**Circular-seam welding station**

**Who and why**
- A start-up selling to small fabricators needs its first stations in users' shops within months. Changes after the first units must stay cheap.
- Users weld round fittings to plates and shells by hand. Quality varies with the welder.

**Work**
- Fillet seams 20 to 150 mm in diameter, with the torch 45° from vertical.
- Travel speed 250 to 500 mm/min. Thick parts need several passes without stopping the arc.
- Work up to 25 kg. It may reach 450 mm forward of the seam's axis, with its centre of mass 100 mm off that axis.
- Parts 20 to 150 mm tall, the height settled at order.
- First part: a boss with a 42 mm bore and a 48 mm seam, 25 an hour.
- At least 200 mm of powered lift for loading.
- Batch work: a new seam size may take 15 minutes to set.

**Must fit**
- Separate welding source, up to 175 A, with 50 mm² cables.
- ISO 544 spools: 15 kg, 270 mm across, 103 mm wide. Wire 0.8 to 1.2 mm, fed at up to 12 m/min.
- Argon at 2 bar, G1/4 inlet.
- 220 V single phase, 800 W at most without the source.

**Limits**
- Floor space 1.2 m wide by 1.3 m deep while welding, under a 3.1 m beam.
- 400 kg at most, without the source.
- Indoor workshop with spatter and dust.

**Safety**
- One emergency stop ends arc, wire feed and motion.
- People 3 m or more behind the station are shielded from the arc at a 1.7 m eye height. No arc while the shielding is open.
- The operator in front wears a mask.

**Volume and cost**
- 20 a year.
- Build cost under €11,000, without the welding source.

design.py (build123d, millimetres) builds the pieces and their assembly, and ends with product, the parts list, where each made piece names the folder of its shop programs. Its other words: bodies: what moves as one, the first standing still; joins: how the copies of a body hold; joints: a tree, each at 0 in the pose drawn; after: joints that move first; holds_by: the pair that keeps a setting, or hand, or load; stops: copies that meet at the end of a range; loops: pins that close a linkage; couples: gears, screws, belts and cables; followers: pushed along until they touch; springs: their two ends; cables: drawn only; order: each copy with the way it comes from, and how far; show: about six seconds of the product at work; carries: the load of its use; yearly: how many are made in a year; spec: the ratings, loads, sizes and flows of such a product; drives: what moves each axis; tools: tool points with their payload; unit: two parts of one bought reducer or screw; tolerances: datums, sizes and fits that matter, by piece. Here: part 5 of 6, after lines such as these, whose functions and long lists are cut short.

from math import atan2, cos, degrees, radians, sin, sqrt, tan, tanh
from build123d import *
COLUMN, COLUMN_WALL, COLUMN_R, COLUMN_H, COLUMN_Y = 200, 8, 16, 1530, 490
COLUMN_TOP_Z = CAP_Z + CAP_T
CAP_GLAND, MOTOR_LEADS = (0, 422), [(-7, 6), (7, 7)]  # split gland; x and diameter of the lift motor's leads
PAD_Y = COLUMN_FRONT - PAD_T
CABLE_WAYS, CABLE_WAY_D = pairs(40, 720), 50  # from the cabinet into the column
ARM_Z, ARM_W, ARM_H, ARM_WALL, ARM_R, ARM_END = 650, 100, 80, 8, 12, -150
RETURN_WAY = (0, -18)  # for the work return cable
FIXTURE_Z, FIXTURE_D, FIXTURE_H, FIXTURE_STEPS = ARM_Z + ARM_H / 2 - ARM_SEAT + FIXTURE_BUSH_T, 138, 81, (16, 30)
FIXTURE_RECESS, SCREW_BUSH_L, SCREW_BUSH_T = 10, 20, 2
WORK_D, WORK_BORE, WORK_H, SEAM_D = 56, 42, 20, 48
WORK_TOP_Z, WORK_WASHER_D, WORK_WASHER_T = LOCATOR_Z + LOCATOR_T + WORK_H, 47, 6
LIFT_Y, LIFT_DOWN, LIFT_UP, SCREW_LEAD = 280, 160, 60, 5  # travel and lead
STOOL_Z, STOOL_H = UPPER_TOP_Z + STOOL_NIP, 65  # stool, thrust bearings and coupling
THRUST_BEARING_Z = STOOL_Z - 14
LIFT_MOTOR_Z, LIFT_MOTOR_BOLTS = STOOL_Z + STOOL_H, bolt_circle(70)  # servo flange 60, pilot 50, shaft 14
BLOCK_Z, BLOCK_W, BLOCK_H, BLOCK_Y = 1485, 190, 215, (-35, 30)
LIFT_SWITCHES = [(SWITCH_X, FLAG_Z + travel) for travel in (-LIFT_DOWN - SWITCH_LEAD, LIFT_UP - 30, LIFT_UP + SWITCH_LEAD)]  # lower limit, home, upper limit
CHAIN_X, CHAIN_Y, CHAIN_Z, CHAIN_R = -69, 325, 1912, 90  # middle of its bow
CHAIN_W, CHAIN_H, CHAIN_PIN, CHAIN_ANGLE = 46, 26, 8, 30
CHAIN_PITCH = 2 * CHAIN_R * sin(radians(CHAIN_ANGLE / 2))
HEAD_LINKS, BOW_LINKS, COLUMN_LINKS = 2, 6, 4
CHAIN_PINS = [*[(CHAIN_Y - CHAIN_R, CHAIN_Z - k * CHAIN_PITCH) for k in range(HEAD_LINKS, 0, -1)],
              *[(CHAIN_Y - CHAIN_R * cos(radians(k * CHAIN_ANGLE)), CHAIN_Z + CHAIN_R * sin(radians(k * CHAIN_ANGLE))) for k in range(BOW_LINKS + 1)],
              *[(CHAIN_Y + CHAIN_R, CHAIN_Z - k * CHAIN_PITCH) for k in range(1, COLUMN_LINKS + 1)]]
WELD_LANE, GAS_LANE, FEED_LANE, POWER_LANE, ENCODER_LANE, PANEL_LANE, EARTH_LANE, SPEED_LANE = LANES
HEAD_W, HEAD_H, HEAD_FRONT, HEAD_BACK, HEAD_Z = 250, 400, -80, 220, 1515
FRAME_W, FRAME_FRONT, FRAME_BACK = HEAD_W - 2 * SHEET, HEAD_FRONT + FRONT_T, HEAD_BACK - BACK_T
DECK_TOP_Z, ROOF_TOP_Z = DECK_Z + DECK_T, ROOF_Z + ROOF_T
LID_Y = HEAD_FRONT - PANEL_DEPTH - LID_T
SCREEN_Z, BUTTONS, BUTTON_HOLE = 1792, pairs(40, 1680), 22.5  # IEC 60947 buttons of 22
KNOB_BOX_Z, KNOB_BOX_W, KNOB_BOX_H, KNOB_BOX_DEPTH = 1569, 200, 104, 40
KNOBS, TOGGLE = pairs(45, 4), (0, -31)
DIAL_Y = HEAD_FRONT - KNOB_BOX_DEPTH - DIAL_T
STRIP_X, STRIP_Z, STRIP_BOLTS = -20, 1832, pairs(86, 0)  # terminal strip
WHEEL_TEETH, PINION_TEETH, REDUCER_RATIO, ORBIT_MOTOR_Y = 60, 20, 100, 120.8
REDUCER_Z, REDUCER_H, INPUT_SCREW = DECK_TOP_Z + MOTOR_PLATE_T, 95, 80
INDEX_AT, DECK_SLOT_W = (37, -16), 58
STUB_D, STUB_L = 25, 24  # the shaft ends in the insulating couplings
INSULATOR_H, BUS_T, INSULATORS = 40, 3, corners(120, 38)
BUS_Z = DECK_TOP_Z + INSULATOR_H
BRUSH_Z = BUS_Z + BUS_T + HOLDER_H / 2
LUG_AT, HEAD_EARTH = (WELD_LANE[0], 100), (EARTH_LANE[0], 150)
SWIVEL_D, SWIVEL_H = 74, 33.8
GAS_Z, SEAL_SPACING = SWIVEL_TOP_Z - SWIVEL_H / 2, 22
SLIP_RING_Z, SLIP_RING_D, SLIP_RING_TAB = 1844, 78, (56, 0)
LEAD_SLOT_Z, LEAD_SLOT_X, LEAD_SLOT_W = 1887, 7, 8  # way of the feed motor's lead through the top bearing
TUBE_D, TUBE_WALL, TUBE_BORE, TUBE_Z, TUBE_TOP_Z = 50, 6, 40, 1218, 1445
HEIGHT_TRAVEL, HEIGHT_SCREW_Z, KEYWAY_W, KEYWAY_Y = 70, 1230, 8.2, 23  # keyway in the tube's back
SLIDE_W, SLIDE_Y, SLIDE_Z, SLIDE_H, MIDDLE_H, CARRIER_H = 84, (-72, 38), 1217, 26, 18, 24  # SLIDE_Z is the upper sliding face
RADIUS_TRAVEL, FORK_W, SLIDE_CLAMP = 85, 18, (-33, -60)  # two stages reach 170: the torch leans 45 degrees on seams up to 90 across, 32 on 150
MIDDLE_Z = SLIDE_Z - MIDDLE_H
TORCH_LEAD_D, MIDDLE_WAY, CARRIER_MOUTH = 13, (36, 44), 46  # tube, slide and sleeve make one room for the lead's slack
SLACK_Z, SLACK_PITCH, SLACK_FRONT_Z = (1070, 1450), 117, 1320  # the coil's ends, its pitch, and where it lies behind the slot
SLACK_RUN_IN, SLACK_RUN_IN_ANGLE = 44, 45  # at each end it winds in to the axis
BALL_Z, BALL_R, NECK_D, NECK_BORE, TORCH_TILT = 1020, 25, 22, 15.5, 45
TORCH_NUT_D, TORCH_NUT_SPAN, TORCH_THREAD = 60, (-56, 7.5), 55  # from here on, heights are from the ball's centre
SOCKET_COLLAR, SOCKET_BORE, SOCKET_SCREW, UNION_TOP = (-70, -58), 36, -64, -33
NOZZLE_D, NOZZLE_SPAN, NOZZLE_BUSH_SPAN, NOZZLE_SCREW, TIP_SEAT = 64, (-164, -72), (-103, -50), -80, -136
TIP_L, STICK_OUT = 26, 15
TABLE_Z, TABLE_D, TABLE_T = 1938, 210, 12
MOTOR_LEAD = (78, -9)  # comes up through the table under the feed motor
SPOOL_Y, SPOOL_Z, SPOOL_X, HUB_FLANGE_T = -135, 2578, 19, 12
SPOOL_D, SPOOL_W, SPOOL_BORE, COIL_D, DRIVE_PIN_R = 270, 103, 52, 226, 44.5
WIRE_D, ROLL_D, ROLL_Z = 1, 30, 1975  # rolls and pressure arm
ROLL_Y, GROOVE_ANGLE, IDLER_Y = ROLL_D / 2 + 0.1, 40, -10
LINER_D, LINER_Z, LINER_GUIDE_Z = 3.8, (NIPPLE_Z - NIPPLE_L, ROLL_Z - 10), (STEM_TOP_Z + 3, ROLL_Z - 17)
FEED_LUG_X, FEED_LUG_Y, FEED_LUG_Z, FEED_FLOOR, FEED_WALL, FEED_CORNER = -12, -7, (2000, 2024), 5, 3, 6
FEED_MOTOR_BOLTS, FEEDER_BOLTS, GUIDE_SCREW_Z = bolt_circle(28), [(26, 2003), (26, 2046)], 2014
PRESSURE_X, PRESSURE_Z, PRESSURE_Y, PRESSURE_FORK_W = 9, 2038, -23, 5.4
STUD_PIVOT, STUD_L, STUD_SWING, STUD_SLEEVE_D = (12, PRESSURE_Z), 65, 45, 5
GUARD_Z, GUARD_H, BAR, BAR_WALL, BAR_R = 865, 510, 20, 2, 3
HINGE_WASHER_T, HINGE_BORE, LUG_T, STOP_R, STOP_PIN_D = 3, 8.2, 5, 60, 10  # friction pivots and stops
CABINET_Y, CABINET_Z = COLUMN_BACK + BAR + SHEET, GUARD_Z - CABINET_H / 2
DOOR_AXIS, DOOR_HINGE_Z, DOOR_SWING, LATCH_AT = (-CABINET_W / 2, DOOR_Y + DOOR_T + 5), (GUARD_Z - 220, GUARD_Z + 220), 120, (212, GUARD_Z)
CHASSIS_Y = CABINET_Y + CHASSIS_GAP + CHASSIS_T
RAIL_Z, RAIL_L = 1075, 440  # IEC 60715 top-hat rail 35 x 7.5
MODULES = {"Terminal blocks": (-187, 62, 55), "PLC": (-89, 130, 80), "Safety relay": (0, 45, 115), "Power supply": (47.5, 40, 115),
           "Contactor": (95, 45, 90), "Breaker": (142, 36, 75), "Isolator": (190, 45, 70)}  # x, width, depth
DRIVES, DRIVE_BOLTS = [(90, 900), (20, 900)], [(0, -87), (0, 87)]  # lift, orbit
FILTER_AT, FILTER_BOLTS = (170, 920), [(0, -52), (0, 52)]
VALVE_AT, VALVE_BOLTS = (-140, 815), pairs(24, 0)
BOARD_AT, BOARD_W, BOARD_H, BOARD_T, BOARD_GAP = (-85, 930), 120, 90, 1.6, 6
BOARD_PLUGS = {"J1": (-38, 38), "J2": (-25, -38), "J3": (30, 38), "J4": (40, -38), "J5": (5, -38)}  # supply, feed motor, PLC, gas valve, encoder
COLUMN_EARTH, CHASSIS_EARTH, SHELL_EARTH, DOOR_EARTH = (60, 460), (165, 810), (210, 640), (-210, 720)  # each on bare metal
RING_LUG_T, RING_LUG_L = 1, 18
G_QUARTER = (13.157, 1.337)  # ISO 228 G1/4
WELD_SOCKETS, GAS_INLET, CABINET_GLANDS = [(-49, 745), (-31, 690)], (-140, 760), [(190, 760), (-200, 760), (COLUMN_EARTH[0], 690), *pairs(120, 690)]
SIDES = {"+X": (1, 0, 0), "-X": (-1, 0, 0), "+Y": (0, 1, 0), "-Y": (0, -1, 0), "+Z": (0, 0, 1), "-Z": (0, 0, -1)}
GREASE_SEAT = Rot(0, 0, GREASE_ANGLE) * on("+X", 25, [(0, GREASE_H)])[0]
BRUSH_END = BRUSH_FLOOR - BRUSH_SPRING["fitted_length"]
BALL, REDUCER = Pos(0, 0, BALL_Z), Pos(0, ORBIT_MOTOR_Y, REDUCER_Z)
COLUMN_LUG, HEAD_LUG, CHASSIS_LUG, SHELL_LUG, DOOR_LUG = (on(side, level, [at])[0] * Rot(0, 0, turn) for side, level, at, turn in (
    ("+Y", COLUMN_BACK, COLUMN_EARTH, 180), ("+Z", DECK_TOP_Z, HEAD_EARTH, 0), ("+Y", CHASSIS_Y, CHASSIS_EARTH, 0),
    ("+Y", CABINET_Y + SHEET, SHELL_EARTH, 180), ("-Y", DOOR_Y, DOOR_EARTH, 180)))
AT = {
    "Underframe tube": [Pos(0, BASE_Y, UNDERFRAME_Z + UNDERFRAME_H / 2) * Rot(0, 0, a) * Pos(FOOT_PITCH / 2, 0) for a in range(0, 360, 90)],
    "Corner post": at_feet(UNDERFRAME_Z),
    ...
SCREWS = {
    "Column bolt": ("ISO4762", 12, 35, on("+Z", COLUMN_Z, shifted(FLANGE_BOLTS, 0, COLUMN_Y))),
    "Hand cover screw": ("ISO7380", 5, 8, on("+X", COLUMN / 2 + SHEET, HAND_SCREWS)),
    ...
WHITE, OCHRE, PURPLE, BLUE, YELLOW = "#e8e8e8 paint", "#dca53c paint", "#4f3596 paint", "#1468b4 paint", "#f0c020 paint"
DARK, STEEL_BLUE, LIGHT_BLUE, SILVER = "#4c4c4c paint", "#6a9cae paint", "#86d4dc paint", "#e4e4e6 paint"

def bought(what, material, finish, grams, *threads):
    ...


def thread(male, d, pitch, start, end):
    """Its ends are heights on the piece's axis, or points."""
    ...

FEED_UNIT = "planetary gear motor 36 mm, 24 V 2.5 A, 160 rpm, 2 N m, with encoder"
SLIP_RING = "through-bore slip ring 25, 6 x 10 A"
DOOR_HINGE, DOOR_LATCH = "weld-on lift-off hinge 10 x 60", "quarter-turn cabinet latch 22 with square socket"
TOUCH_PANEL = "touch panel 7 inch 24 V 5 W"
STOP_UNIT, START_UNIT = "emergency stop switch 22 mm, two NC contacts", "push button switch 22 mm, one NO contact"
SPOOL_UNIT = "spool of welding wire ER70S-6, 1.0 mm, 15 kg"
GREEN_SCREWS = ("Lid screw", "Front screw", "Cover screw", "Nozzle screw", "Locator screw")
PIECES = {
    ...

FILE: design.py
    "Chain hanger": bought("cable chain end bracket 22 x 38, moving end", "PA6", "#555555 plastic", 14),
    "Chain foot": bought("cable chain end bracket 22 x 38, fixed end", "PA6", "#555555 plastic", 12),
    "Cable clamp": bought("slit strain relief clamp insert for cable chain 22 x 38", "rubber", "black rubber", 6),
    "Panel post": bought("hexagon spacer M4 x 75, male and female", "brass", "nickel", 26, thread(True, 4, 0.7, 0, -8), thread(False, 4, 0.7, 75, 65)),
    "Torque post": bought("hexagon spacer M4 x 75, male and female", "steel", "zinc steel", 24, thread(True, 4, 0.7, 0, -8), thread(False, 4, 0.7, 75, 65)),
    "Touch panel": bought(TOUCH_PANEL, "ABS", "#2c2828 plastic", 450),
    "Touch glass": bought(TOUCH_PANEL, "glass", "#2c98b0 plastic", 20),
    "Display": bought(TOUCH_PANEL, "glass", "#50b830 plastic", 100),
    "Stop switch": bought(STOP_UNIT, "PA6", "black plastic", 55, thread(True, 22, 1, 0, -66)),
    "Stop button": bought(STOP_UNIT, "PA6", "#b01818 plastic", 15),
    "Start switch": bought(START_UNIT, "PA6", "black plastic", 45, thread(True, 22, 1, 0, -66)),
    "Start button": bought(START_UNIT, "PA6", "#38d028 plastic", 5),
    "Potentiometer": bought("potentiometer 10 k, 2 W, bush 3/8-32", "steel", "steel", 28, thread(True, 9.5, 0.8, -3.5, 5)),
    "Potentiometer nut": bought("panel nut 3/8-32", "brass", "nickel", 2, thread(False, 9.5, 0.8, 0, 2.5)),
    "Knob": bought("skirted push-on pointer knob 42, bore 6", "ABS", "black plastic", 16),
    "Button nut": bought("button locknut M22 x 1", "PA6", "black plastic", 2, thread(False, 22, 1, 0, 6)),
    "Inch switch": bought("push button switch 12 mm, 24 V", "PA6", "#901414 plastic", 6, thread(True, 12, 0.75, 0, -22)),
    "Inch switch nut": bought("panel nut M12 x 0.75", "brass", "nickel", 2, thread(False, 12, 0.75, 0, 2.5)),
    "Panel clip": bought("mounting clip for touch panel", "steel", "zinc steel", 8),
    "Terminal strip": bought("pluggable terminal strip, 16 ways", "PA6", "green plastic", 90),
    "Insulator": bought("standoff insulator 40, M6 stud and insert", "bakelite", "#a02018 plastic", 45, thread(True, 6, 1, 0, -10), thread(False, 6, 1, 40, 25)),
    "Cable lug": bought("crimp cable lug 50 mm2, M8", "copper", "tin", 35),
    "Brush": bought("copper-graphite brush 25 x 25 with pigtail, 125 A", "copper", "#5a3c30 paint", 105),
    "Pigtail lug": bought("crimp ring terminal 10 mm2, M6", "copper", "tin", 3),
    "Gas fitting": bought("push-in fitting M10 x 1 for 6 mm hose", "brass", "nickel", 14, thread(True, 10, 1, 0, -8)),
    "Lead nipple": bought("crimp nipple M12 x 1 for coaxial torch cable", "brass", "brass", 30, thread(True, 12, 1, 0, -12)),
    "Guide fitting": bought("push-in fitting M10 x 1 for 6 mm tube, bore 5", "brass", "nickel", 14, thread(True, 10, 1, 0, -8)),
    "Liner guide": bought("nylon tube 6 x 4, 150 long", "PA6", "white plastic", 3),
    "Bush circlip": bought("circlip DIN 471 24 x 1.2", "spring steel", "blackened steel", 2),
    "Reach screw": bought("flanged socket screw M6 x 40", "steel", "blackened steel", 12, thread(True, 6, 1, 0, -40)),
    "Clamp screw": bought("tall knurled socket screw M6 x 26", "steel", "blackened steel", 45, thread(True, 6, 1, 0, -26)),
    "Lead sleeve": bought("heat-shrink sleeve 19/6, 30 long", "LDPE", "black plastic", 1),
    "Liner": bought("sheathed wire liner 1.5 x 3.8 with brass head, cut to length", "steel", "steel", 30),
    "Contact tip": bought("contact tip M6 for 1.0 wire", "copper", "copper", 10, thread(True, 6, 1, 0, 8)),
    "Slip ring stator": bought(SLIP_RING, "aluminium", "black paint", 280),
    "Slip ring rotor": bought(SLIP_RING, "aluminium", "aluminium", 80, *[thread(False, 4, 0.7, (19 * side, 0, 3), (STUB_D / 2 * side, 0, 3)) for side in (-1, 1)]),
    "Friction disc": bought("friction washer 20 x 38 x 2", "PA6", "black plastic", 2),
    "Thrust washer": bought("thrust washer 20 x 30 x 3", "steel", "steel", 9),
    "End washer": bought("large washer 8.4 x 35 x 3", "steel", "zinc steel", 21),
    "Spool": bought(SPOOL_UNIT, "PS", "#3c484a plastic", 650),
    "Wire coil": bought(SPOOL_UNIT, "steel", "#e8783a paint", 15000),
    "Feed motor": bought(FEED_UNIT, "steel", DARK, 340, *[thread(False, 3, 0.5, (*at, 0), (*at, 8)) for at in FEED_MOTOR_BOLTS]),
    "Feed shaft": bought(FEED_UNIT, "steel", "steel", 18),
    "Feeder shim": bought("shim washer 6 x 10 x 1", "steel", "steel", 0.4),
    "Inlet guide": bought("nylon wire guide 6 x 38", "PA6", "black plastic", 1.5),
    "Roll key": bought("parallel key DIN 6885 A 4 x 4 x 8", "steel", "steel", 1),
    "Roll screw": bought("nylon thumb screw M5 x 10, head 26", "PA6", "black plastic", 5, thread(True, 5, 0.8, 0, -10)),
    "Pressure stud": bought("eye bolt DIN 444 M4 x 65", "steel", "blackened steel", 9, thread(True, 4, 0.7, (0, -20, 0), (0, -STUD_L, 0))),
    "Stud sleeve": bought("spacer tube 4.1 x 5 x 25", "brass", "brass", 1.5),
    "Pressure cup": bought("flanged bush 4.1 x 5.4 x 15.5", "acetal (POM)", "black plastic", 0.3),
    "Stud screw": bought("shoulder screw 5 x 10, M4", "steel", "blackened steel", 4, thread(True, 4, 0.7, 0, -8)),
    "Stud spacer": bought("nylon spacer 5.1 x 9 x 3", "PA6", "black plastic", 0.2),
    "Stop pin": bought("spring pin ISO 8752 10 x 28", "spring steel", "blackened steel", 11),
    "Hinge washer": bought("nylon friction washer 8.4 x 20 x 3", "PA6", "white plastic", 0.9),
    "Disc springs": bought("stack of four disc springs DIN 2093 18 x 8.2 x 1", "spring steel", "blackened steel", 6),
    "Screen switch": bought("inductive safety switch M12, 24 V, two outputs", "brass", "nickel", 25, thread(True, 12, 1, 0, -LUG_T)),
    "Door hinge pin": bought(DOOR_HINGE, "mild steel", PURPLE, 32),
    "Door hinge socket": bought(DOOR_HINGE, "mild steel", PURPLE, 22),
    "Latch body": bought(DOOR_LATCH, "zinc", "chrome", 38, thread(True, 22, 1.5, 0, -16)),
    "Latch spindle": bought(DOOR_LATCH, "zinc", "chrome", 17, thread(False, 6, 1, -19.5, -6.5)),
    "Latch cam": bought("offset cam 32 with square 8", "steel", "zinc steel", 32),
    "Latch nut": bought("latch locknut M22 x 1.5", "steel", "zinc steel", 10, thread(False, 22, 1.5, 0, 5)),
    "Vent filter": bought("nylon filter mat 320 x 70 x 10 with adhesive edge", "PA6", "white plastic", 5),
    "Post plug": bought("ribbed plug for square tube 20 x 2", "LDPE", "#dca53c plastic", 3),
    "Cable sleeve": bought("rubber cable bush 50 x 34", "rubber", "black rubber", 20),
    "Panel bush": bought("rubber cable bush 30 x 11", "rubber", "black rubber", 5),
    "Weld socket": bought("insulated welding cable panel socket 35-50, 300 A", "brass", "black plastic", 120, thread(True, 24, 1.5, 0, -40)),
    "Socket nut": bought("plastic locknut M24 x 1.5", "PA6", "black plastic", 3, thread(False, 24, 1.5, 0, 6)),
    "Gas inlet": bought("bulkhead fitting G1/4 to 6 mm hose", "brass", "nickel", 60, thread(False, *G_QUARTER, 22, 10), thread(True, 16, 1.5, 0, -24)),
    "Gland nut": bought("gland locknut M16 x 1.5", "brass", "nickel", 8, thread(False, 16, 1.5, 0, 5)),
    "DIN rail": bought("top-hat rail 35 x 7.5, 440 long", "steel", "zinc steel", 150),
    "Terminal blocks": bought("rail-clip double-deck terminal blocks, 24 ways, with earth and a 2 A fuse", "PA6", "grey plastic", 150),
    "PLC": bought("rail-clip PLC 24 V 8 W, two pulse axes, analogue in and out", "ABS", "#404448 plastic", 480),
    "Safety relay": bought("rail-clip safety relay 24 V, three two-channel inputs, two separate sets of contacts, 6 A", "PA6", "yellow plastic", 320),
    "Power supply": bought("rail-clip power supply 220 V to 24 V 10 A", "aluminium", "aluminium", 700),
    "Contactor": bought("rail-clip contactor 18 A, coil 24 V", "PA6", "grey plastic", 480),
    "Breaker": bought("rail-clip circuit breaker C16, two poles", "PA6", "white plastic", 230),
    "Isolator": bought("rail-clip main switch 25 A with door handle", "PA6", "#b82018 plastic", 220),
    "Servo drive": bought("servo drive 220 V, 2.8 A rated, 10 A peak, with brake output and built-in braking resistor 40 W", "aluminium", "#303438 plastic", 900),
    "Earth lug": bought("crimp ring terminal 4 mm2, M5", "copper", "tin", 2),
    "Mains filter": bought("mains filter 250 V 16 A", "steel", "tin", 350),
    "Gas valve": bought("solenoid gas valve 24 V 6 W, 6 mm push-in", "brass", "brass", 220, thread(False, 10, 1, (-15, 20, 0), (-5, 20, 0))),
    "Pressure switch": bought("gas pressure switch 1 bar, M10 x 1", "brass", "brass", 70, thread(True, 10, 1, 0, -8)),
    "Current sensor": bought("clip-on Hall current sensor 300 A, 24 V", "PA6", "blue plastic", 60),
}
for name in GREEN_SCREWS:
    PIECES[name]["finish"] = "#48b830 paint"
for name in ("Column bolt", "Arm bolt", "Lift bolt"):
    PIECES[name]["finish"] = "zinc steel"
for name in ("Mast screw", "Axle screw"):
    PIECES[name]["finish"] = "#2458c0 paint"
for name, planned in {
    "Torch nut": thread(False, TORCH_THREAD, 1.5, TORCH_NUT_SPAN[0], TORCH_NUT_SPAN[0] + 18),
    "Torch socket": thread(True, TORCH_THREAD, 1.5, SOCKET_COLLAR[1] + 4, SOCKET_COLLAR[1] + 17),
    "Spool hub": thread(True, 48, 2, SPOOL_W - 3, SPOOL_W + 18),
    "Hub nut": thread(False, 48, 2, 0, 16),
}.items():
    PIECES[name]["threads"] = [planned]


def seats_of(name):
    return SCREWS[name][3] if name in SCREWS else AT.get(name, [Pos()])


def every(*names):
    """All copies of the pieces named; a name with its number stands for that copy."""
    return [copy for name in names for copy in ([f"{name}-{k + 1}" for k in range(len(seats_of(name)))] if name in PIECES else [name])]


def of_wing(side, *names):
    """The copies in the right (0) or left (1) wing."""
    return [copy for name in names for k, copy in enumerate(every(name)) if 2 * k // len(seats_of(name)) == side]


def joined(kind, name, *others):
    """Each copy of a piece with its share of the others' copies, in their order."""
    mine, theirs = every(name), every(*others)
    count = max(len(mine), len(theirs))
    return [[mine[k * len(mine) // count], theirs[k * len(theirs) // count], kind] for k in range(count)]


def hinge(name, on_body, moves, at, axis, **more):
    return {"name": name, "type": "hinge", "on": on_body, "moves": moves, "at": list(at), "axis": SIDES[axis], **more}


# ================================================================ order of assembly
def put(names, side="+Z", travel=80):
    return {"put": every(*names.split(", ")), "from": SIDES[side], "travel": travel}


def driven(name, travel=None, sign=1):
    """Copies that go in along their own axes, one step for each direction."""
    ways = {}
    for copy, seat in zip(every(name), seats_of(name)):
        ways.setdefault(tuple(round(sign * v) for v in Plane(seat).z_dir), []).append(copy)
    return [{"put": copies, "from": way, "travel": travel or SCREWS[name][2] + 12} for way, copies in ways.items()]


def from_beside(name, aside, away):
    """Left and right copies that go in toward +y; on their way out they move aside in x, opposite ways, and all away in y."""
    return [{"put": every(name)[k::2], "path": [[0, -50, 0], [side * aside, 0, 0], [0, away, 0]]} for k, side in enumerate((1, -1))]


def coupled(name, rear):
    """The screws of the coupling's front shell, then those of its rear shell; the spindle is turned to bring each to the open front."""
    return [{"put": [copy], "path": [[0, out, 0], [200 if out < 0 else -200, 0, 0]]} for copy, out in zip(every(name), (-50, -50, rear, rear))]


def group(name, first, *steps):
    return {"group": name, "steps": [{"put": every(*first.split(", "))}, *steps]}


def wing_steps(side, name):
    outward = ("+X", "-X")[side]
    (corner, front), (lower, upper) = of_wing(side, "Wing post"), of_wing(side, "Wing gusset")
    below, above = ("-Z", "+Z") if side == 0 else ("+Z", "-Z")
    bushes, plugs = of_wing(side, "Hinge bush"), of_wing(side, "Post plug")
    return [group(name, corner,
                  put(", ".join(of_wing(side, "Hinge rail")), "+Y"), put(bushes[0], below), put(bushes[1], above),
                  put(", ".join(of_wing(side, "Side rail")), "-Y"), put(front, "-Y"),
                  put(", ".join(of_wing(side, "Wing brace")), ("-X", "+X")[side], 300), put(lower, below), put(upper, above),
                  put(*of_wing(side, "Wing sheet"), outward, 300), put(plugs[0], below), put(plugs[1], above))]


ORDER = [
    group("base", "Base plate", put("Corner post", "-Z"), put("Underframe tube", "-Z"), put("Foot shoe", "-Z")),
    {"put": ["@base"]},
    *[step for k in range(1, 5) for step in (group(f"foot {k}", f"Foot-{k}, Foot pad-{k}", put(f"Foot nut-{k}")), put(f"@foot {k}", "-Z"))],
    group("column", "Column flange", put("Column"), put("Column cap"), put("Arm pad, Lift pad", "-Y")),
    put("@column"), *driven("Column bolt"), put("Cap gland"), put("Earth lug-1", "+Y"), put("Earth screw-1", "+Y"),
    # screens and cabinet
    *wing_steps(0, "right wing"), *wing_steps(1, "left wing"),
    group("middle screen", "Middle sheet", put("Middle rail", "-Y"), put("Rail sleeve", "-Y"), put("Stop lug", "-Z"), put("Hinge lug")),
    put("@middle screen", "+Y"),
    group("cabinet", "Cabinet shell", put("Cabinet top"), put("Cabinet bottom", "-Z"), put("Chassis post, Earth stud-2", "-Y"), put("Door hinge pin, Door stop", "-X"),
          put("Earth lug-4", "+Y", 220), put("Earth nut-2", "+Y", 220),
          put("Weld socket, Gas inlet, Cabinet gland", "-Z"), put("Socket nut, Gland nut"), put("Current sensor")),
    put("@cabinet", "+Y"), *driven("Cabinet bolt"), put("Cable sleeve", "+Y"),
    group("switchgear", "Chassis", put("Board post, Earth stud-1", "-Y"), put("DIN rail", "+Y"), *driven("Rail screw"), *[put(name, "+X", 460) for name in MODULES],
          put("Servo drive, Mains filter, Gas valve, Feeder board", "+Y", 200), *driven("Unit screw"), *driven("Board screw"),
          put("Earth lug-3", "+Y", 200), put("Earth nut-1", "+Y", 200), put("Pressure switch", "-X", 100)),
    group("door", "Cabinet door", put("Door hinge socket, Earth stud-3", "+Y"), put("Earth lug-5", "-Y"), put("Earth nut-3", "-Y"),
          put("Latch body, Latch spindle", "+Y"), put("Latch nut", "-Y"), put("Latch cam", "-Y"), *driven("Latch screw"), put("Vent filter", "-Y")),
    put("@switchgear", "+Y", 260), *driven("Chassis screw"),

    {"put": ["@door"], "turn": {"at": [*DOOR_AXIS, GUARD_Z], "axis": [0, 0, 1], "angle": 90}, "from": [0, 0, 1], "travel": 30},  # hung open, shut, then latched
    put("@right wing", "+X"), put("@left wing", "-X"), put("Hinge washer", "+Y"), *driven("Hinge bolt"),
    *driven("Disc springs", 30), *driven("Jam nut", 30), *driven("Hinge nut", 30), *driven("Stop pin", 40), put("Screen switch", "-Z"),
    # lift; its end plates and the column's pad are a matched set with the back: each was screwed to it, and their dowel holes drilled and reamed through both
    group("lift frame", "Lift back", put("Lift dowel-1, Lift dowel-2", "-Z"), put("Lift dowel-3, Lift dowel-4"), put("Lift switch", "-Y"),
          put("Lower plate", "-Z"), *driven("Lower plate screw"), put("Tail housing"), *driven("Tail screw"), put("Buffer-1"),
          {"put": ["Grease nipple-1"], "from": list(Plane(GREASE_SEAT).z_dir), "travel": 40}),
    put("Pad dowel", "-Y"), put("@lift frame", "-Y"), *driven("Lift bolt"), put("Guide rod"),
    group("ball screw", "Ball screw, Ball nut", put("Tail bearing inner, Tail bearing outer", "-Z", 260)),
    group("carriage", "Carriage block", put("Ball bushing-1, Ball bushing-2", "-Z"), put("Ball bushing-3, Ball bushing-4"), *driven("Bushing screw"),
          put("@ball screw", "-Z", 370), *driven("Ball nut screw"), *driven("Lift flag screw")),
    put("@carriage", travel=650),
    group("lift top", "Upper plate", put("Buffer-2", "-Z")), put("@lift top"), *driven("Upper plate screw"), *driven("Rod screw"),  # the rods are drawn up first, then locked below
    put("Thrust bearing inner-1, Thrust bearing outer-1"), put("Thrust bearing inner-2, Thrust bearing outer-2"), put("Lift locknut"), put("Motor stool"),
    put("Lift coupling"), put("Lift motor, Lift brake and encoder, Lift rotor"), *driven("Lift motor screw", 120), *driven("Hub screw", 60),
    put("Saddle", "-Y"), *driven("Saddle screw"),
    # head, on the bench
    group("spindle", "Spindle", put("Spindle bearing inner-1, Spindle bearing outer-1", travel=250), put("Bearing spacer", travel=250), put("Torch tube", "-Z"), *driven("Tube screw")),
    group("orbit drive", "Motor plate", put("Reducer, Reducer input, Reducer output"), *driven("Reducer screw"), put("Orbit motor, Orbit rotor"),
          *driven("Orbit motor screw", 90), *driven("Input set screw", 40), put("Pinion key", "+X"), put("Motor pulley", "-Z"), *driven("Pinion set screw")),
    group("swivel", "Gas swivel", {"put": every("Swivel seal"), "in_place": "opened"},  # O-rings are bent into their grooves
          put("Torque arm"), *driven("Torque arm screw"), put("Gas fitting", "-X")),
    group("stem", "Current stem", put("@swivel"), put("Guide fitting"), put("Liner guide"), put("Oldham hub-1", travel=200), *driven("Oldham set screw")[:2],
          put("Oldham disc", travel=200)),
    group("bus", "Bus plate", put("Cable lug"), *driven("Lug screw"), put("Lug nut", "-Z"), put("Torque post"), put("Torque post nut", "-Z")),
    *[group(f"brush {k}", f"Brush holder-{k}", put(f"Brush spring-{k}", side), put(f"Brush-{k}", side)) for k, side in ((1, "-X"), (2, "+X"))],
    group("mast", "Turntable", put("Mast"), put("Mast crank", "-X"), put("Upper shaft", "-Z")),
    group("roof", "Head roof", put("Top bearing inner, Top bearing outer"), *driven("Top bearing screw"), put("@mast", travel=140), *driven("Table screw", 130),
          put("Slip ring stator, Slip ring rotor", "-Z", 100), *driven("Slip ring screw"), *driven("Rotor set screw", 40),
          put("Oldham hub-2", "-Z"), *driven("Oldham set screw")[2:]),
    group("knobs", "Knob box", put("Knob box post", "-Y"), put("Dial plate", "-Y"), put("Potentiometer", "+Y"), put("Potentiometer nut", "-Y"),
          put("Knob, Inch switch", "-Y"), put("Inch switch nut", "+Y")),
    group("lid", "Panel lid", put("Touch panel, Touch glass, Display", "-Y"), put("Stop switch, Stop button", "-Y"), put("Start switch, Start button", "-Y"),
          put("Button nut", "+Y"), put("Panel clip-1, Panel clip-2", travel=50), put("Panel clip-3, Panel clip-4", "-Z", 100)),
    group("front", "Head front", put("Terminal strip, Panel bush", "+Y"), *driven("Strip screw"), put("@knobs", "-Y"), *driven("Knob box screw"),
          put("Panel box", "-Y"), put("Panel post", "-Y", 100), put("@lid", "-Y"), *driven("Lid screw")),
    # Floor, roof and saddle are a matched set with the back: each was screwed to it, and their dowel holes drilled and reamed through both.
    group("back", "Head back", put("Frame dowel-1, Frame dowel-2", "-Z"), put("Frame dowel-3, Frame dowel-4")),
    group("housing", "Spindle housing", put("Spindle bearing inner-2, Spindle bearing outer-2")),
    group("head", "Head floor", put("@housing", "-Z", 120), *driven("Housing screw"), put("@spindle", "-Z", 300), put("Spindle locknut"), put("Spatter ring", "-Z", 220),
          put("Wheel key", "+X"), put("Spindle pulley"), *driven("Wheel set screw"), *driven("Index flag screw"),
          put("Cheek"), put("@back"), *driven("Floor screw"), *driven("Cheek screw"), put("Head dowel", "+Y"),
          put("Deck", travel=260), *driven("Deck screw"), put("Earth lug-2"), put("Earth screw-2"), put("@orbit drive"),
          {"put": ["Belt-1"], "in_place": "threaded"},  # endless: it goes over the spindle's end and down through the deck's slot
          put("Motor plate washer"), *driven("Motor plate screw"), put("Index switch"), put("Insulator"), put("@bus"), put("@stem"),
          put("@brush 1", "+X"), put("@brush 2", "-X"), put("Pigtail lug"), *driven("Holder screw"),
          put("@roof", travel=180), *driven("Roof screw"),
          put("Chain hanger", "+Y"), *driven("Chain hanger screw"), put("Cable clamp-2", "-Z", 300)),
    put("@head", "-Y", 200), *driven("Head bolt"),
    group("chain foot", "Chain foot", put("Cable clamp-1", "-Z")), put("@chain foot"), *driven("Chain foot screw"),
    *[{"put": [link], "in_place": "opened"} for link in every("Chain link")],  # the links snap on to each other's pins
    # feeder and spool
    group("pressure arm", "Pressure arm", put("Feeder shim-1", "-X"), put("Idler inner, Idler outer", "-X"), *driven("Idler screw")),
    group("roll shaft", "Roll shaft", put("Roll hub", "-X"), put("Roll key"), put("Roll bearing inner-1, Roll bearing outer-1", "+X")),
    group("stud", "Pressure stud", put("Stud sleeve", "-Y"), put("Pressure cup", "-Y"), put("Roll spring", "-Y"), put("Pressure nut", "-Y")),
    group("feeder", "Feed plate", put("@roll shaft", "-X"), put("Roll bearing inner-2, Roll bearing outer-2", "+X"), put("Feed motor, Feed shaft", "+X"),
          *driven("Feed motor screw", 60), *driven("Roll set screw", 60), put("Drive roll", "-X"), put("Roll screw", "-X"),
          put("Pivot bush", "-X"), put("@pressure arm", "-X"), *driven("Pivot washer", 80), *driven("Pivot screw", 80), put("Pivot nut", "+X"),
          put("Stud spacer", "-X"), put("@stud"), put("Stud screw", "-X")),
    group("hub", "Spool hub", *driven("Drive pin", 140)),
    put("Spool axle", "+X"), *driven("Axle screw"), put("Friction disc", "+X", 140), put("@hub", "+X", 140), put("Thrust washer", "+X"),
    put("Drag spring", "+X"), *driven("Drag screw"), put("End washer", "+X"), put("Drag nut", "+X"),
    # slide and torch
    put("Slide body", "-Z"), *driven("Slide screw"), put("Middle slide", "+Y", 130), put("Reach screw"), put("Carrier", "-Y", 130), put("Clamp screw", "-Z"),
    # The torch lead comes with both ends crimped on. Its nipple goes up through socket, ball, sleeve, slide and spindle, and is tightened before the coupling is closed.
    group("ball joint", "Torch nut", put("Torch ball", "-Z", 160), put("Torch socket", "-Z")),
    group("torch", "Torch sleeve", put("@ball joint", "-Z"), *driven("Neck screw")), put("@torch", "-Z"), *driven("Sleeve set screw"),
    group("nipple", "Lead nipple", put("Lead sleeve", "-Z")), put("@nipple", "-Z", 780),
    group("union", "Lead union", put("Nozzle bush", "-Z", 100), put("Contact tip", "-Z"), {"put": ["Bush circlip-1"], "in_place": "opened"}),
    put("@union", "-Z"), *driven("Socket screw"), put("Nozzle", "-Z", 100), *driven("Nozzle screw"),
    {"put": ["Coupling shell-2"], "turn": {"at": [0, 0, 0], "axis": [0, 0, 1], "angle": 180}, "from": [0, -1, 0], "travel": 80}, put("Coupling shell-1", "-Y"),
    *coupled("Coupling screw", 50), *coupled("Coupling set screw", 24),
    put("@front", "-Y"), *driven("Front screw"), put("Right cover", "+X", 140), put("Left cover", "-X", 140), *driven("Cover screw"),
    put("Liner", travel=400), put("@feeder"), *driven("Feeder screw"), put("Inlet guide"), *driven("Guide set screw"), *driven("Mast screw"),
    put("Spool, Wire coil", "+X", 140), put("Hub nut", "+X"),  # only once the head's front props the roof
    # arm and fixture
    group("fixture", "Fixture", put("Return ferrule", "-Z")),
    group("arm", "Arm plate", put("Arm tube", "-Y"), put("Arm cap", "-Y"), put("Fixture bush"), put("@fixture"), put("Screw bush"), put("Fixture washer"),
          *driven("Fixture screw", 110), put("Locator"), *driven("Locator screw", 60)),
    put("Column bush", "-Y"), put("Arm shim", "-Y"), put("@arm", "-Y", 200), *from_beside("Arm washer", -120, -500), *from_beside("Arm bolt", -120, -500),
    *from_beside("Arm dowel", -120, -500),  # their holes are drilled and reamed together once a gauge on the spindle shows the locator centred
    {"put": ["Work boss-1"], "path": [[0, 0, WORK_H + 8], [0, -300, 0]]},
    {"put": ["Work washer-1"], "path": [[0, 100, 0]]}, {"put": ["Work screw-1"], "path": [[0, 0, 27], [0, -300, 0]]},
    put("Hand cover", "+X"), *driven("Hand cover screw"),
]


# ================================================================ cables
def way(body, d, *points):
    """Straight runs between points, with bends of 3.5 diameters' radius."""
    points = [Vector(p) for p in dict.fromkeys(points)]
    runs = [(b - a).normalized() for a, b in zip(points, points[1:])]
    marks = [(points[0], runs[0])]
    for corner, before, after in zip(points[1:], runs, runs[1:]):
        back = 3.5 * d * tan(radians(before.get_angle(after)) / 2)
        marks += [(corner - before * back, before), (corner + after * back, after)]
    return [[body, [round(v, 2) for v in at], [round(v, 4) for v in run]] for at, run in [*marks, (points[-1], runs[-1])]]


def cable(d, colour, body, *points):
    return {"d": d, "finish": f"{colour} rubber", "through": way(body, d, *points)}


def up_the_column(start, lane, riser):
    """Down from a point in the cabinet, through its lane of the right cable way, and up to half the column's height."""
    x, z = CABLE_WAYS[1][0] + lane[0], CABLE_WAYS[1][1] + lane[1]
    inside = COLUMN_Y + lane[1]
    return [start, (*start[:2], z), (x, start[1], z), (x, inside, z), (x, inside, 850), (*riser, 1150)]


def in_chain(lane):
    return (lane[0], CHAIN_PINS[-1][0] + lane[1])


def to_the_head(colour, lane, below, level, *inside):
    x, out, d = lane
    links = [[f"link {k + 1}", list((at * Pos(x - CHAIN_X, -out, CHAIN_PITCH / 2)).position), list(-Plane(at).z_dir)] for k, at in enumerate(AT["Chain link"])]
    y, z = CHAIN_PINS[0][0] - out, CHAIN_PINS[0][1] - 24
    through = way("frame", d, *below, (*in_chain(lane), COLUMN_TOP_Z + 4)) + links[::-1] + way("head", d, (x, y, z), (x, y, level), *inside)
    return {"d": d, "finish": f"{colour} rubber", "through": through}


def slack_at(z):
    low, high = (tanh(abs(z - end) / SLACK_RUN_IN) for end in SLACK_Z)
    r = (TUBE_BORE - TORCH_LEAD_D) / 2 * (low * high) ** 2
    return Vector(0, -r, z).rotate(Axis.Z, 360 * (z - SLACK_FRONT_Z) / SLACK_PITCH + SLACK_RUN_IN_ANGLE * (high - low))


def slack_coil(step=10):
    """The torch lead is long enough for both stages right out, at any height. It is fast only at nipple and union,
    so the whole coil in tube and sleeve pays out through the slot."""
    return [["spindle" if z > SLACK_FRONT_Z else "carrier", [round(v, 2) for v in slack_at(z)], [round(v, 4) for v in (slack_at(z - 0.1) - slack_at(z + 0.1)).normalized()]]
            for z in range(SLACK_Z[1] - step, SLACK_Z[0], -step)]


def terminal(name, side, dx=0, y=30):
    """A terminal on the upper (1) or lower (-1) shoulder of a module."""
    return (MODULES[name][0] + dx, CHASSIS_Y + y, RAIL_Z + 45 * side)


def into_lug(seat, straight):
    """The last straight of a lead that ends in a ring lug."""
    return [tuple((seat * Pos(0, RING_LUG_L + run, 3)).position) for run in (straight, 0)]


def jumper(d, colour, a, b, level):
    """A lead in the cabinet that leaves and arrives upright."""
    return cable(d, colour, "frame", a, (*a[:2], level), (*b[:2], level), b)


def from_strip(d, x, *points):
    return cable(d, "grey", "head", (x, FRAME_FRONT + 8, STRIP_Z - 12), (x, FRAME_FRONT + 8, points[0][2]), *points)


LUG_Z, ORBIT_TOP_Z, VALVE_Y = BUS_Z + BUS_T + 9, REDUCER_Z + REDUCER_H, CHASSIS_Y + 16
BOARD_Y = CHASSIS_Y + BOARD_GAP + BOARD_T + 4
TORCH_LEAD = [*way("spindle", TORCH_LEAD_D, (0, 0, LINER_Z[0]), (0, 0, SLACK_Z[1])), *slack_coil(),
              *way("carrier", TORCH_LEAD_D, (0, 0, SLACK_Z[0]), (0, 0, BALL_Z + 17)), *way("torch", TORCH_LEAD_D, (0, 0, BALL_Z - 17), (0, 0, BALL_Z + UNION_TOP))]


def board_plug(name):
    x, y = BOARD_PLUGS[name]
    return (BOARD_AT[0] - x, BOARD_Y, BOARD_AT[1] + y)


# Rails
#   220 V AC, 16 A: gland > isolator > breaker > filter > 24 V supply, and through the contactor to both servo drives.
#   Earth: gland > chassis > column, head and cabinet shell > door. Each lead has its own lug, but only one is drawn on each stud
#   24 V DC, 10 A: supply > PLC, touch panel, switches and safety relay; through the relay to the contactor's coil, the lift brake and the feeder board.
#   The multicore, the pressure switch and the current sensor take their 24 V through the terminal blocks' 2 A fuse.
#   Welding current, 175 A, from a source of its own: + socket > 50 mm2 > bus plate > two brushes > stem > torch lead > union > tip; clamped work > locator > fixture > 50 mm2 in silicone > - socket.
#   Both of its poles are insulated from the frame, so that it never flows in an earth lead.
# Loads and inputs
#   Lift motor, 2.8 A and 8.4 A peak, and its brake, 0.3 A: drive 1, 4 x 1 + 2 x 0.5 mm2. Its encoder: drive 1, three shielded pairs.
#   The sinking head feeds up to 65 W back for 2 s, into the drive's braking resistor.
#   Orbit motor, 1.1 A and 3.3 A peak: drive 2, 4 x 0.5 mm2 through the chain. Its encoder: drive 2, three shielded pairs through the chain.
#   Feed motor, 2.5 A and 5 A peak: the feeder board's bridge, J2, 2 x 1 mm2. Its encoder: J5, 4 x 0.14 mm2 shielded. From the slip ring on they share one lead.
#   The board holds the speed that the PLC sets, limits the current, brakes and reverses. Gas valve, 0.25 A: feeder board J4.
#   Lift limits and home, gas pressure and arc current: PLC inputs.
#   Index switch, start, inch, both knobs and the touch panel: terminal strip > multicore > terminal blocks > PLC.
#   Stop button: both contacts > multicore > safety relay, input 1, which opens both sets of contacts; the first set feeds contactor, brake and feeder board.
#   Screen switches: inputs 2 and 3. The second set frees the source's start contact and the automatic cycle only while both wings are shut.
#   Going down, the lift drive stops at the height taught for the set-up, and trips 150 N off the force that the head's weight takes.
CABLES = [
    to_the_head("black", WELD_LANE, [(*WELD_SOCKETS[0], CABINET_Z + 40), (*WELD_SOCKETS[0], 722), (-49, 500, 722), (-49, 500, 850), (*in_chain(WELD_LANE), 1050)],
                LUG_Z, (LUG_AT[0], LUG_AT[1] + 42, LUG_Z)),
    cable(14, "black", "frame", (*WELD_SOCKETS[1], CABINET_Z + 40), (*WELD_SOCKETS[1], 714), (-31, 545, 714), (0, 450, ARM_Z + RETURN_WAY[1]),
          (0, 0, ARM_Z + RETURN_WAY[1]), (0, 0, FIXTURE_Z + FIXTURE_RECESS - 20)),
    cable(6, "blue", "frame", (*GAS_INLET, CABINET_Z + 24), (*GAS_INLET, 650), (VALVE_AT[0], VALVE_Y, 720), (VALVE_AT[0], VALVE_Y, VALVE_AT[1] - 32)),
    to_the_head("blue", GAS_LANE, [(VALVE_AT[0], VALVE_Y, VALVE_AT[1] + 32), (VALVE_AT[0], VALVE_Y, 872), (-90, VALVE_Y + 12, 872), (-90, VALVE_Y + 12, 820),
                                      (-38, VALVE_Y + 12, 780), (-38, VALVE_Y + 12, 735), (-38, 520, 735), (-38, 520, 850), (*in_chain(GAS_LANE), 1080)],
                1738, (-69, 110, 1738), (-76, 50, GAS_Z), (-76, 0, GAS_Z), (-SWIVEL_D / 2 - 14, 0, GAS_Z)),
    to_the_head("black", FEED_LANE, [board_plug("J2"), (board_plug("J2")[0], BOARD_Y, 865), *up_the_column((board_plug("J2")[0], 775, 865), (-13, -2), in_chain(FEED_LANE))],
                1752, (-70, 170, 1752), (-70, 170, 1868), (-70, 0, 1868), (-SLIP_RING_D / 2, 0, 1868)),
    to_the_head("grey", SPEED_LANE, [board_plug("J5"), (board_plug("J5")[0], BOARD_Y, 852), *up_the_column((board_plug("J5")[0], 785, 852), (12, -2), in_chain(SPEED_LANE))],
                1752, (-75, 170, 1752), (-75, 170, 1860), (-75, 0, 1860), (-SLIP_RING_D / 2, 0, 1860)),
    to_the_head("orange", POWER_LANE, up_the_column((29, 700, DRIVES[1][1] - 80), (-11, 11), in_chain(POWER_LANE)),
                1752, (-63, ORBIT_MOTOR_Y + 6, 1752), (-63, ORBIT_MOTOR_Y + 6, ORBIT_TOP_Z + 32), (-30, ORBIT_MOTOR_Y + 6, ORBIT_TOP_Z + 32)),
    to_the_head("black", ENCODER_LANE, up_the_column((36, 730, DRIVES[1][1] - 80), (-4, 11), in_chain(ENCODER_LANE)),
                1752, (-55, ORBIT_MOTOR_Y - 6, 1752), (-55, ORBIT_MOTOR_Y - 6, ORBIT_TOP_Z + 68), (-30, ORBIT_MOTOR_Y - 6, ORBIT_TOP_Z + 68)),
    to_the_head("grey", PANEL_LANE, [terminal("Terminal blocks", -1), (-187, CHASSIS_Y + 30, 980), *up_the_column((-187, 795, 860), (0, 0), in_chain(PANEL_LANE))],
                1735, (-58, 85, 1735), (-58, 85, STRIP_Z), (-58, FRAME_FRONT + 18, STRIP_Z)),
    *[cable(d, "black", "frame", *up_the_column((101, y, DRIVES[0][1] - 80), lane, (x, CAP_GLAND[1])), (x, CAP_GLAND[1], STOOL_Z + 30), (2 * x, LIFT_Y + 80, STOOL_Z + 30),
            (2 * x, LIFT_Y + 80, LIFT_MOTOR_Z + 82), (2 * x, LIFT_Y + 44, LIFT_MOTOR_Z + 82))
      for (x, d), y, lane in zip(MOTOR_LEADS, (745, 722), ((3, 11), (11, 11)))],
    *[cable(3, "black", "frame", *up_the_column(terminal("PLC", -1, 63, 40 + 8 * k), (7 * k - 7, -12), (60 + 8 * k, 445)), (60 + 8 * k, 445, z), (x, 425, z), (x, PAD_Y, z))
      for k, (x, z) in enumerate(LIFT_SWITCHES)],
    *[cable(4, "black", "frame", (at.X, at.Y, at.Z - 25), (at.X, at.Y, 515), (*gland, 515), (*gland, 620), (dx - 12, 780, 800), (dx - 12, 780, 990),
            (dx, CHASSIS_Y + 85, 1010), terminal("Safety relay", -1, dx, 85))
      for at, gland, dx in zip((seat.position for seat in AT["Screen switch"]), CABINET_GLANDS[3:], (-5, 1))],
    # earth, then in the cabinet: mains, 24 V and signals
    to_the_head("green", EARTH_LANE, [*into_lug(CHASSIS_LUG, 16)[::-1], (120, 650, 670), (-45, 650, 670), (-45, 650, 706), (-45, 450, 706), (-45, 450, 850),
                                      (*in_chain(EARTH_LANE), 1150)], 1722, (EARTH_LANE[0], HEAD_EARTH[1] + RING_LUG_L + 20, 1722), *into_lug(HEAD_LUG, 20)),
    cable(4, "green", "frame", *into_lug(CHASSIS_LUG, 16)[::-1], *into_lug(SHELL_LUG, 30)),
    {"d": 4, "finish": "green rubber", "through": way("frame", 4, *into_lug(SHELL_LUG, 20)[::-1], (SHELL_EARTH[0], 650, 678), (SHELL_EARTH[0], 650, 590), (-170, 650, 590),
                                                      (-170, 650, 720), (-170, 740, 720), (-170, 740, 700)) + way("door", 4, *into_lug(DOOR_LUG, 20))},
    cable(4, "green", "frame", (*CABINET_GLANDS[0], CABINET_Z + 8), (*CABINET_GLANDS[0], CABINET_Z + 18), *into_lug(CHASSIS_LUG, 40)),
    cable(4, "green", "frame", *into_lug(CHASSIS_LUG, 16)[::-1], (*CABINET_GLANDS[2], 640), (*CABINET_GLANDS[2], COLUMN_EARTH[1] + RING_LUG_L + 30), *into_lug(COLUMN_LUG, 30)),
    cable(8, "black", "frame", (*CABINET_GLANDS[0], CABINET_Z - 25), (*CABINET_GLANDS[0], 800), (205, CHASSIS_Y + 45, 980), terminal("Isolator", -1, 15, 45)),
    cable(7, "grey", "frame", (*CABINET_GLANDS[1], CABINET_Z - 25), (*CABINET_GLANDS[1], 800), (-205, CHASSIS_Y + 30, 960), terminal("Terminal blocks", -1, -18)),
    jumper(5, "black", terminal("Isolator", 1), terminal("Breaker", 1), 1145),
    jumper(5, "black", terminal("Breaker", -1), (FILTER_AT[0] + 12, CHASSIS_Y + 30, FILTER_AT[1] + 45), 1000),
    cable(5, "black", "frame", (FILTER_AT[0], CHASSIS_Y + 30, FILTER_AT[1] - 45), (FILTER_AT[0], CHASSIS_Y + 30, 850), (128, CHASSIS_Y + 30, 850),
          (128, CHASSIS_Y + 30, 990), (110, CHASSIS_Y + 30, 1012), terminal("Contactor", -1, 15)),
    jumper(4, "black", terminal("Contactor", -1, 15, 60), terminal("Power supply", -1, 0, 60), 1010),
    *[cable(5, "black", "frame", terminal("Contactor", 1, dx, 60), (95 + dx, CHASSIS_Y + 60, 1145), (x, CHASSIS_Y + 128, 1145), (x, CHASSIS_Y + 128, z + 80))
      for dx, (x, z) in zip((10, -10), DRIVES)],
    jumper(4, "red", terminal("Power supply", 1, 8), terminal("Safety relay", 1), 1140),
    jumper(4, "red", terminal("Power supply", 1, -8, 45), terminal("PLC", 1, 50, 45), 1140),
    jumper(3, "yellow", terminal("Safety relay", 1, 0, 18), terminal("Contactor", 1, 0, 18), 1150),
    jumper(4, "yellow", terminal("Safety relay", 1, 0, 10), terminal("Terminal blocks", 1, -15, 10), 1155),
    jumper(7, "grey", terminal("PLC", 1, -30), terminal("Terminal blocks", 1, 10), 1148),
    jumper(4, "red", terminal("Safety relay", -1, 0, 14), board_plug("J1"), 1000),
    jumper(3, "grey", terminal("PLC", -1, -50, 14), board_plug("J3"), 1000),
    *[jumper(4, "grey", terminal("PLC", -1, dx, 55), (x, CHASSIS_Y + 100, z + 80), 1012 - dx / 3) for dx, (x, z) in zip((20, 35), DRIVES)],
    cable(4, "grey", "frame", board_plug("J4"), (board_plug("J4")[0], BOARD_Y, 850), (board_plug("J4")[0], CHASSIS_Y + 50, 850),
          (board_plug("J4")[0], CHASSIS_Y + 50, VALVE_AT[1]), (VALVE_AT[0] + 14, CHASSIS_Y + 50, VALVE_AT[1])),
    cable(4, "grey", "frame", (VALVE_AT[0] - 51, CHASSIS_Y + 20, VALVE_AT[1]), (-215, CHASSIS_Y + 20, VALVE_AT[1]), (-215, CHASSIS_Y + 20, 870),
          (-172, CHASSIS_Y + 20, 920), terminal("Terminal blocks", -1, 15, 20)),
    cable(4, "grey", "frame", (WELD_SOCKETS[0][0] - 25, WELD_SOCKETS[0][1], CABINET_Z + 23), (-105, WELD_SOCKETS[0][1], CABINET_Z + 23), (-105, 720, 700),
          (-163, 720, 860), (-163, CHASSIS_Y + 20, 980), terminal("Terminal blocks", -1, 24, 20)),
    # in the head: touch panel, stop, start, knobs, inch, index, brush pigtails
    from_strip(5, -82, (-82, LID_Y + 36, 1732)),
    from_strip(4, -89, (-89, -100, 1724), (-89, -100, BUTTONS[0][1]), (BUTTONS[0][0] - 11, -100, BUTTONS[0][1])),
    from_strip(4, -75, (-75, -100, 1724), (BUTTONS[1][0], -100, 1724), (BUTTONS[1][0], -100, BUTTONS[1][1] + 11)),
    *[from_strip(3, x, (x, DIAL_Y + 22, KNOB_BOX_Z + z)) for x, z in (*KNOBS, TOGGLE)],
    cable(3, "black", "head", (*INDEX_AT, DECK_TOP_Z + 26.5), (*INDEX_AT, 1704), *[(INDEX_AT[0], FRAME_FRONT + 8, z) for z in (1704, STRIP_Z - 12)]),
    *[cable(4, "red", "head", (side * BRUSH_END, 0, BRUSH_Z), (side * 108, 0, BRUSH_Z), *into_lug(lug, 30)) for side, lug in zip((1, -1), AT["Pigtail lug"])],
    # turning with the spindle: feed motor lead, wire, torch lead, and the liner inside it
    cable(5, "black", "spindle", (16, 0, SLIP_RING_Z + 42), (16, 0, LEAD_SLOT_Z + 5), (LEAD_SLOT_X + 3, 0, LEAD_SLOT_Z + 21), (LEAD_SLOT_X + 3, 0, TABLE_Z - 4),
          (35, 0, TABLE_Z - 4), (*MOTOR_LEAD, TABLE_Z - 4), (*MOTOR_LEAD, ROLL_Z - 7)),
    {"d": WIRE_D, "finish": "copper", "through": way("spindle", 10, (SPOOL_X + 20, SPOOL_Y + COIL_D / 2 + 0.5, SPOOL_Z), (0, 0, FEED_LUG_Z[1] + 12), (0, 0, LINER_Z[1] - 5))},
    {"d": TORCH_LEAD_D, "finish": "#86d4dc rubber", "through": TORCH_LEAD},
    {"d": LINER_D, "finish": "steel", "through": [*TORCH_LEAD, ["torch", [0, 0, BALL_Z + TIP_SEAT + 8], [0, 0, -1]]]},
]


# ================================================================ motion
LINKS = len(AT["Chain link"])


def chain_bends(lift):
    """The angle at each pin when the head has risen so far: the bow rolls on by half of it."""
    start = HEAD_LINKS - lift / 2 / CHAIN_PITCH
    return [CHAIN_ANGLE * max(0, min(k + 0.5, start + BOW_LINKS) - max(k - 0.5, start)) for k in range(LINKS)]


def head_at(lift):
    return {"lift": lift, **{f"chain {k + 1}": round(b - a, 2) for k, (a, b) in enumerate(zip(chain_bends(0), chain_bends(lift))) if k not in (4, 6, 7)}}


WING_PIECES = ("Hinge rail", "Hinge bush", "Side rail", "Wing post", "Post plug", "Wing brace", "Wing gusset", "Wing sheet", "Stop pin")
FEED_TURNS, WELD_HEIGHT = 1440, 48
ARC_REACH = (TIP_L - TIP_SEAT + STICK_OUT) * sin(radians(TORCH_TILT))  # the ball stands so far outside the seam, and so far above it
WELD_RADIUS, WELD_LIFT = SEAM_D / 2 + ARC_REACH, WORK_TOP_Z - WORK_H / 2 + ARC_REACH - WELD_HEIGHT - BALL_Z

product = {
    "name": "Single-column circular-seam welding station",
    "yearly": 20,
    "pieces": PIECES,
    "bodies": {
        "frame": ["Base plate-1"],
        "screw": every("Ball screw", "Tail bearing inner", "Thrust bearing inner", "Lift locknut", "Lift coupling", "Hub screw", "Lift rotor"),
        "head": every("Carriage block", "Ball bushing", "Ball nut", "Bushing screw", "Ball nut screw", "Lift flag screw", "Saddle", "Saddle screw", "Head bolt",
                      "Head floor", "Head back", "Head dowel", "Frame dowel", "Cheek", "Deck", "Head roof", "Head front", "Right cover", "Left cover", "Floor screw", "Cheek screw",
                      "Roof screw", "Deck screw", "Cover screw", "Front screw", "Chain hanger", "Chain hanger screw", "Cable clamp-2", "Panel box", "Panel post", "Panel lid", "Lid screw",
                      "Touch panel", "Touch glass", "Display", "Stop switch", "Stop button", "Start switch", "Start button", "Knob box", "Knob box post", "Knob box screw",
                      "Dial plate", "Potentiometer", "Potentiometer nut", "Knob", "Inch switch", "Inch switch nut", "Button nut", "Panel clip",
                      "Terminal strip", "Strip screw", "Spindle housing", "Housing screw",
                      "Spatter ring", "Spindle bearing outer", "Belt", "Motor plate", "Motor plate screw", "Reducer", "Reducer screw", "Orbit motor", "Orbit motor screw",
                      "Index switch", "Insulator", "Bus plate", "Cable lug", "Lug screw", "Lug nut", "Brush holder", "Brush", "Brush spring", "Holder screw", "Gas swivel",
                      "Swivel seal", "Gas fitting", "Torque post", "Torque post nut", "Torque arm", "Torque arm screw", "Slip ring stator", "Slip ring screw",
                      "Top bearing screw", "Top bearing outer", "Motor plate washer", "Pigtail lug", "Earth lug-2", "Earth screw-2", "Panel bush"),
        "spindle": every("Spindle", "Spindle bearing inner", "Bearing spacer", "Spindle locknut", "Wheel key", "Spindle pulley", "Wheel set screw", "Index flag screw",
                         "Coupling shell", "Coupling screw", "Coupling set screw", "Current stem", "Lead nipple", "Lead sleeve", "Liner", "Liner guide", "Guide fitting",
                         "Oldham hub", "Oldham disc", "Oldham set screw", "Upper shaft", "Slip ring rotor", "Rotor set screw", "Top bearing inner",
                         "Torch tube", "Tube screw", "Turntable", "Table screw", "Mast", "Mast screw", "Mast crank",
                         "Spool axle", "Axle screw", "Friction disc", "Thrust washer", "Drag spring", "End washer", "Drag screw", "Drag nut", "Feed plate", "Feeder screw",
                         "Feed motor", "Feed motor screw", "Pivot bush", "Pivot washer", "Pivot screw", "Pivot nut",
                         "Roll bearing outer", "Stud screw", "Stud spacer", "Inlet guide", "Guide set screw"),
        "pinion": every("Reducer output", "Pinion key", "Motor pulley", "Pinion set screw"),
        "orbit rotor": every("Orbit rotor", "Reducer input", "Input set screw"),
        "slide": every("Slide body", "Slide screw"),
        "middle": every("Middle slide", "Reach screw", "Clamp screw"),
        "carrier": every("Carrier", "Torch sleeve", "Sleeve set screw", "Neck screw", "Torch ball"),
        "torch": every("Torch nut", "Torch socket", "Socket screw", "Lead union", "Nozzle bush", "Bush circlip", "Nozzle", "Nozzle screw", "Contact tip"),
        "roll": every("Feed shaft", "Roll shaft", "Roll set screw", "Roll bearing inner", "Roll hub", "Roll key", "Drive roll", "Roll screw"),
        "stud": every("Pressure stud", "Stud sleeve", "Roll spring", "Pressure nut"),
        "cup": every("Pressure cup"),
        "pressure arm": every("Pressure arm", "Feeder shim-1", "Idler inner", "Idler screw"),
        "idler": every("Idler outer"),
        "spool": every("Spool hub", "Drive pin", "Spool", "Wire coil", "Hub nut"),
        "right wing": of_wing(0, *WING_PIECES),
        "left wing": of_wing(1, *WING_PIECES),
        "door": every("Cabinet door", "Door hinge socket", "Latch body", "Latch nut", "Earth stud-3", "Earth lug-5", "Earth nut-3", "Vent filter"),
        "latch": every("Latch spindle", "Latch cam", "Latch screw"),
        **{f"link {k + 1}": [link] for k, link in enumerate(every("Chain link"))},
    },
    "joins": [
        # MAG fillet welds; stitch welds on sheet
        *joined("weld", "Base plate", "Corner post", "Underframe tube"), *joined("weld", "Foot shoe", "Corner post"),
        *joined("weld", "Column", "Column flange", "Column cap", "Arm pad", "Lift pad"), *joined("weld", "Arm tube", "Arm plate", "Arm cap"),
        *joined("weld", "Mast", "Turntable", "Mast crank"), *joined("weld", "Cabinet shell", "Cabinet top", "Cabinet bottom"),
        *joined("weld", "Middle sheet", "Middle rail"), *joined("weld", "Middle rail", "Stop lug", "Hinge lug"),
        *joined("weld", "Middle rail", "Rail sleeve"), *joined("weld", "Hinge rail", "Hinge bush"),
        *joined("weld", "Hinge rail", "Wing post-1", "Wing post-3"), *joined("weld", "Side rail", "Wing post-1", "Wing post-3"),
        *joined("weld", "Side rail", "Wing post-2", "Wing post-4"), *joined("weld", "Wing brace", "Hinge rail"), *joined("weld", "Wing brace", "Side rail"),
        *joined("weld", "Wing gusset", "Wing brace"), *joined("weld", "Wing sheet", "Hinge rail"), *joined("weld", "Wing sheet", "Side rail"),
        *joined("weld", "Wing sheet", "Wing post-2", "Wing post-4"),
        *joined("weld", "Door stop", "Cabinet shell"), *joined("weld", "Door hinge pin", "Cabinet shell"), *joined("weld", "Door hinge socket", "Cabinet door"),
        *joined("press", "Arm dowel", "Arm pad"), *joined("press", "Pad dowel", "Lift pad"),
        *joined("press", "Lift dowel", "Lift back"), *joined("press", "Head back", "Head dowel", "Frame dowel"),
        *joined("press", "Stop pin", "Hinge rail-1", "Hinge rail-4"), *joined("press", "Post plug", "Wing post-2", "Wing post-4"),
        *joined("press", "Ball screw", "Tail bearing inner", "Thrust bearing inner"),
        *joined("press", "Spindle bearing inner-1", "Spindle"), *joined("press", "Spindle housing", "Spindle bearing outer-2", "Spatter ring"),
        *joined("press", "Roll shaft", "Roll bearing inner", "Roll hub"), *joined("press", "Liner guide", "Guide fitting", "Liner"),
        *joined("press", "Nozzle bush", "Lead union"),
        *joined("press", "Column bush", "Arm pad"), *joined("press", "Panel bush", "Head front"),
        *joined("press", "Knob box post", "Knob box"), *joined("press", "Knob", "Potentiometer"), *joined("press", "Cable sleeve", "Column"),
        *joined("press", "Cabinet shell", "Chassis post"), *joined("press", "Board post", "Chassis"),
        *joined("press", "Earth stud", "Chassis", "Cabinet shell", "Cabinet door"),
        *joined("press", "Cable clamp", "Chain foot", "Chain hanger"),
        *joined("clamp", "Lift coupling", "Ball screw", "Lift rotor"), *joined("clamp", "Panel clip", "Touch panel"), *joined("clamp", "DIN rail", *MODULES),
        *joined("clamp", "Current sensor", "Weld socket-1"),
        *joined("glue", "Buffer", "Tail housing", "Upper plate"), *joined("glue", "Touch panel", "Touch glass", "Display"),
        *joined("glue", "Vent filter", "Cabinet door"),
        *joined("press", "Lead sleeve", "Lead nipple"),  # shrunk on
    ],
    "joints": [
        {"name": "lift", "type": "slide", "on": "frame", "moves": "head", "at": [0, LIFT_Y, BLOCK_Z + BLOCK_H / 2], "axis": [0, 0, 1], "range": [-LIFT_DOWN, LIFT_UP],
         "after": {"reach": RADIUS_TRAVEL, "radius": RADIUS_TRAVEL}},  # the torch goes down beside the work
        hinge("lift screw", "frame", "screw", (0, LIFT_Y, THRUST_BEARING_Z), "+Z"),
        hinge("orbit", "head", "spindle", (0, 0, HEAD_Z), "+Z"),
        hinge("orbit pinion", "head", "pinion", REDUCER.position, "+Z"),
        hinge("orbit rotor", "head", "orbit rotor", (0, ORBIT_MOTOR_Y, ORBIT_TOP_Z), "+Z"),

        {"name": "height", "type": "slide", "on": "spindle", "moves": "slide", "at": [0, 0, HEIGHT_SCREW_Z], "axis": [0, 0, 1], "range": [0, HEIGHT_TRAVEL],
         "after": {"reach": RADIUS_TRAVEL}, "holds_by": ["Slide screw-1", "Torch tube-1"]},
        {"name": "reach", "type": "slide", "on": "slide", "moves": "middle", "at": [0, 0, SLIDE_Z], "axis": [0, -1, 0], "range": [0, RADIUS_TRAVEL],
         "holds_by": ["Reach screw-1", "Slide body-1"]},
        {"name": "radius", "type": "slide", "on": "middle", "moves": "carrier", "at": [0, 0, MIDDLE_Z], "axis": [0, -1, 0], "range": [0, RADIUS_TRAVEL],
         "holds_by": ["Clamp screw-1", "Carrier-1"]},
        {"name": "torch", "type": "ball", "on": "carrier", "moves": "torch", "at": [0, 0, BALL_Z], "axis": [0, 0, 1], "range": [-TORCH_TILT, TORCH_TILT],
         "holds_by": ["Torch nut-1", "Torch ball-1"]},
        hinge("wire feed", "spindle", "roll", (0, ROLL_Y, ROLL_Z), "+X"),
        hinge("pressure release", "spindle", "stud", (PRESSURE_X, *STUD_PIVOT), "-X", range=[0, STUD_SWING], holds_by=["Pressure cup-1", "Pressure arm-1"]),
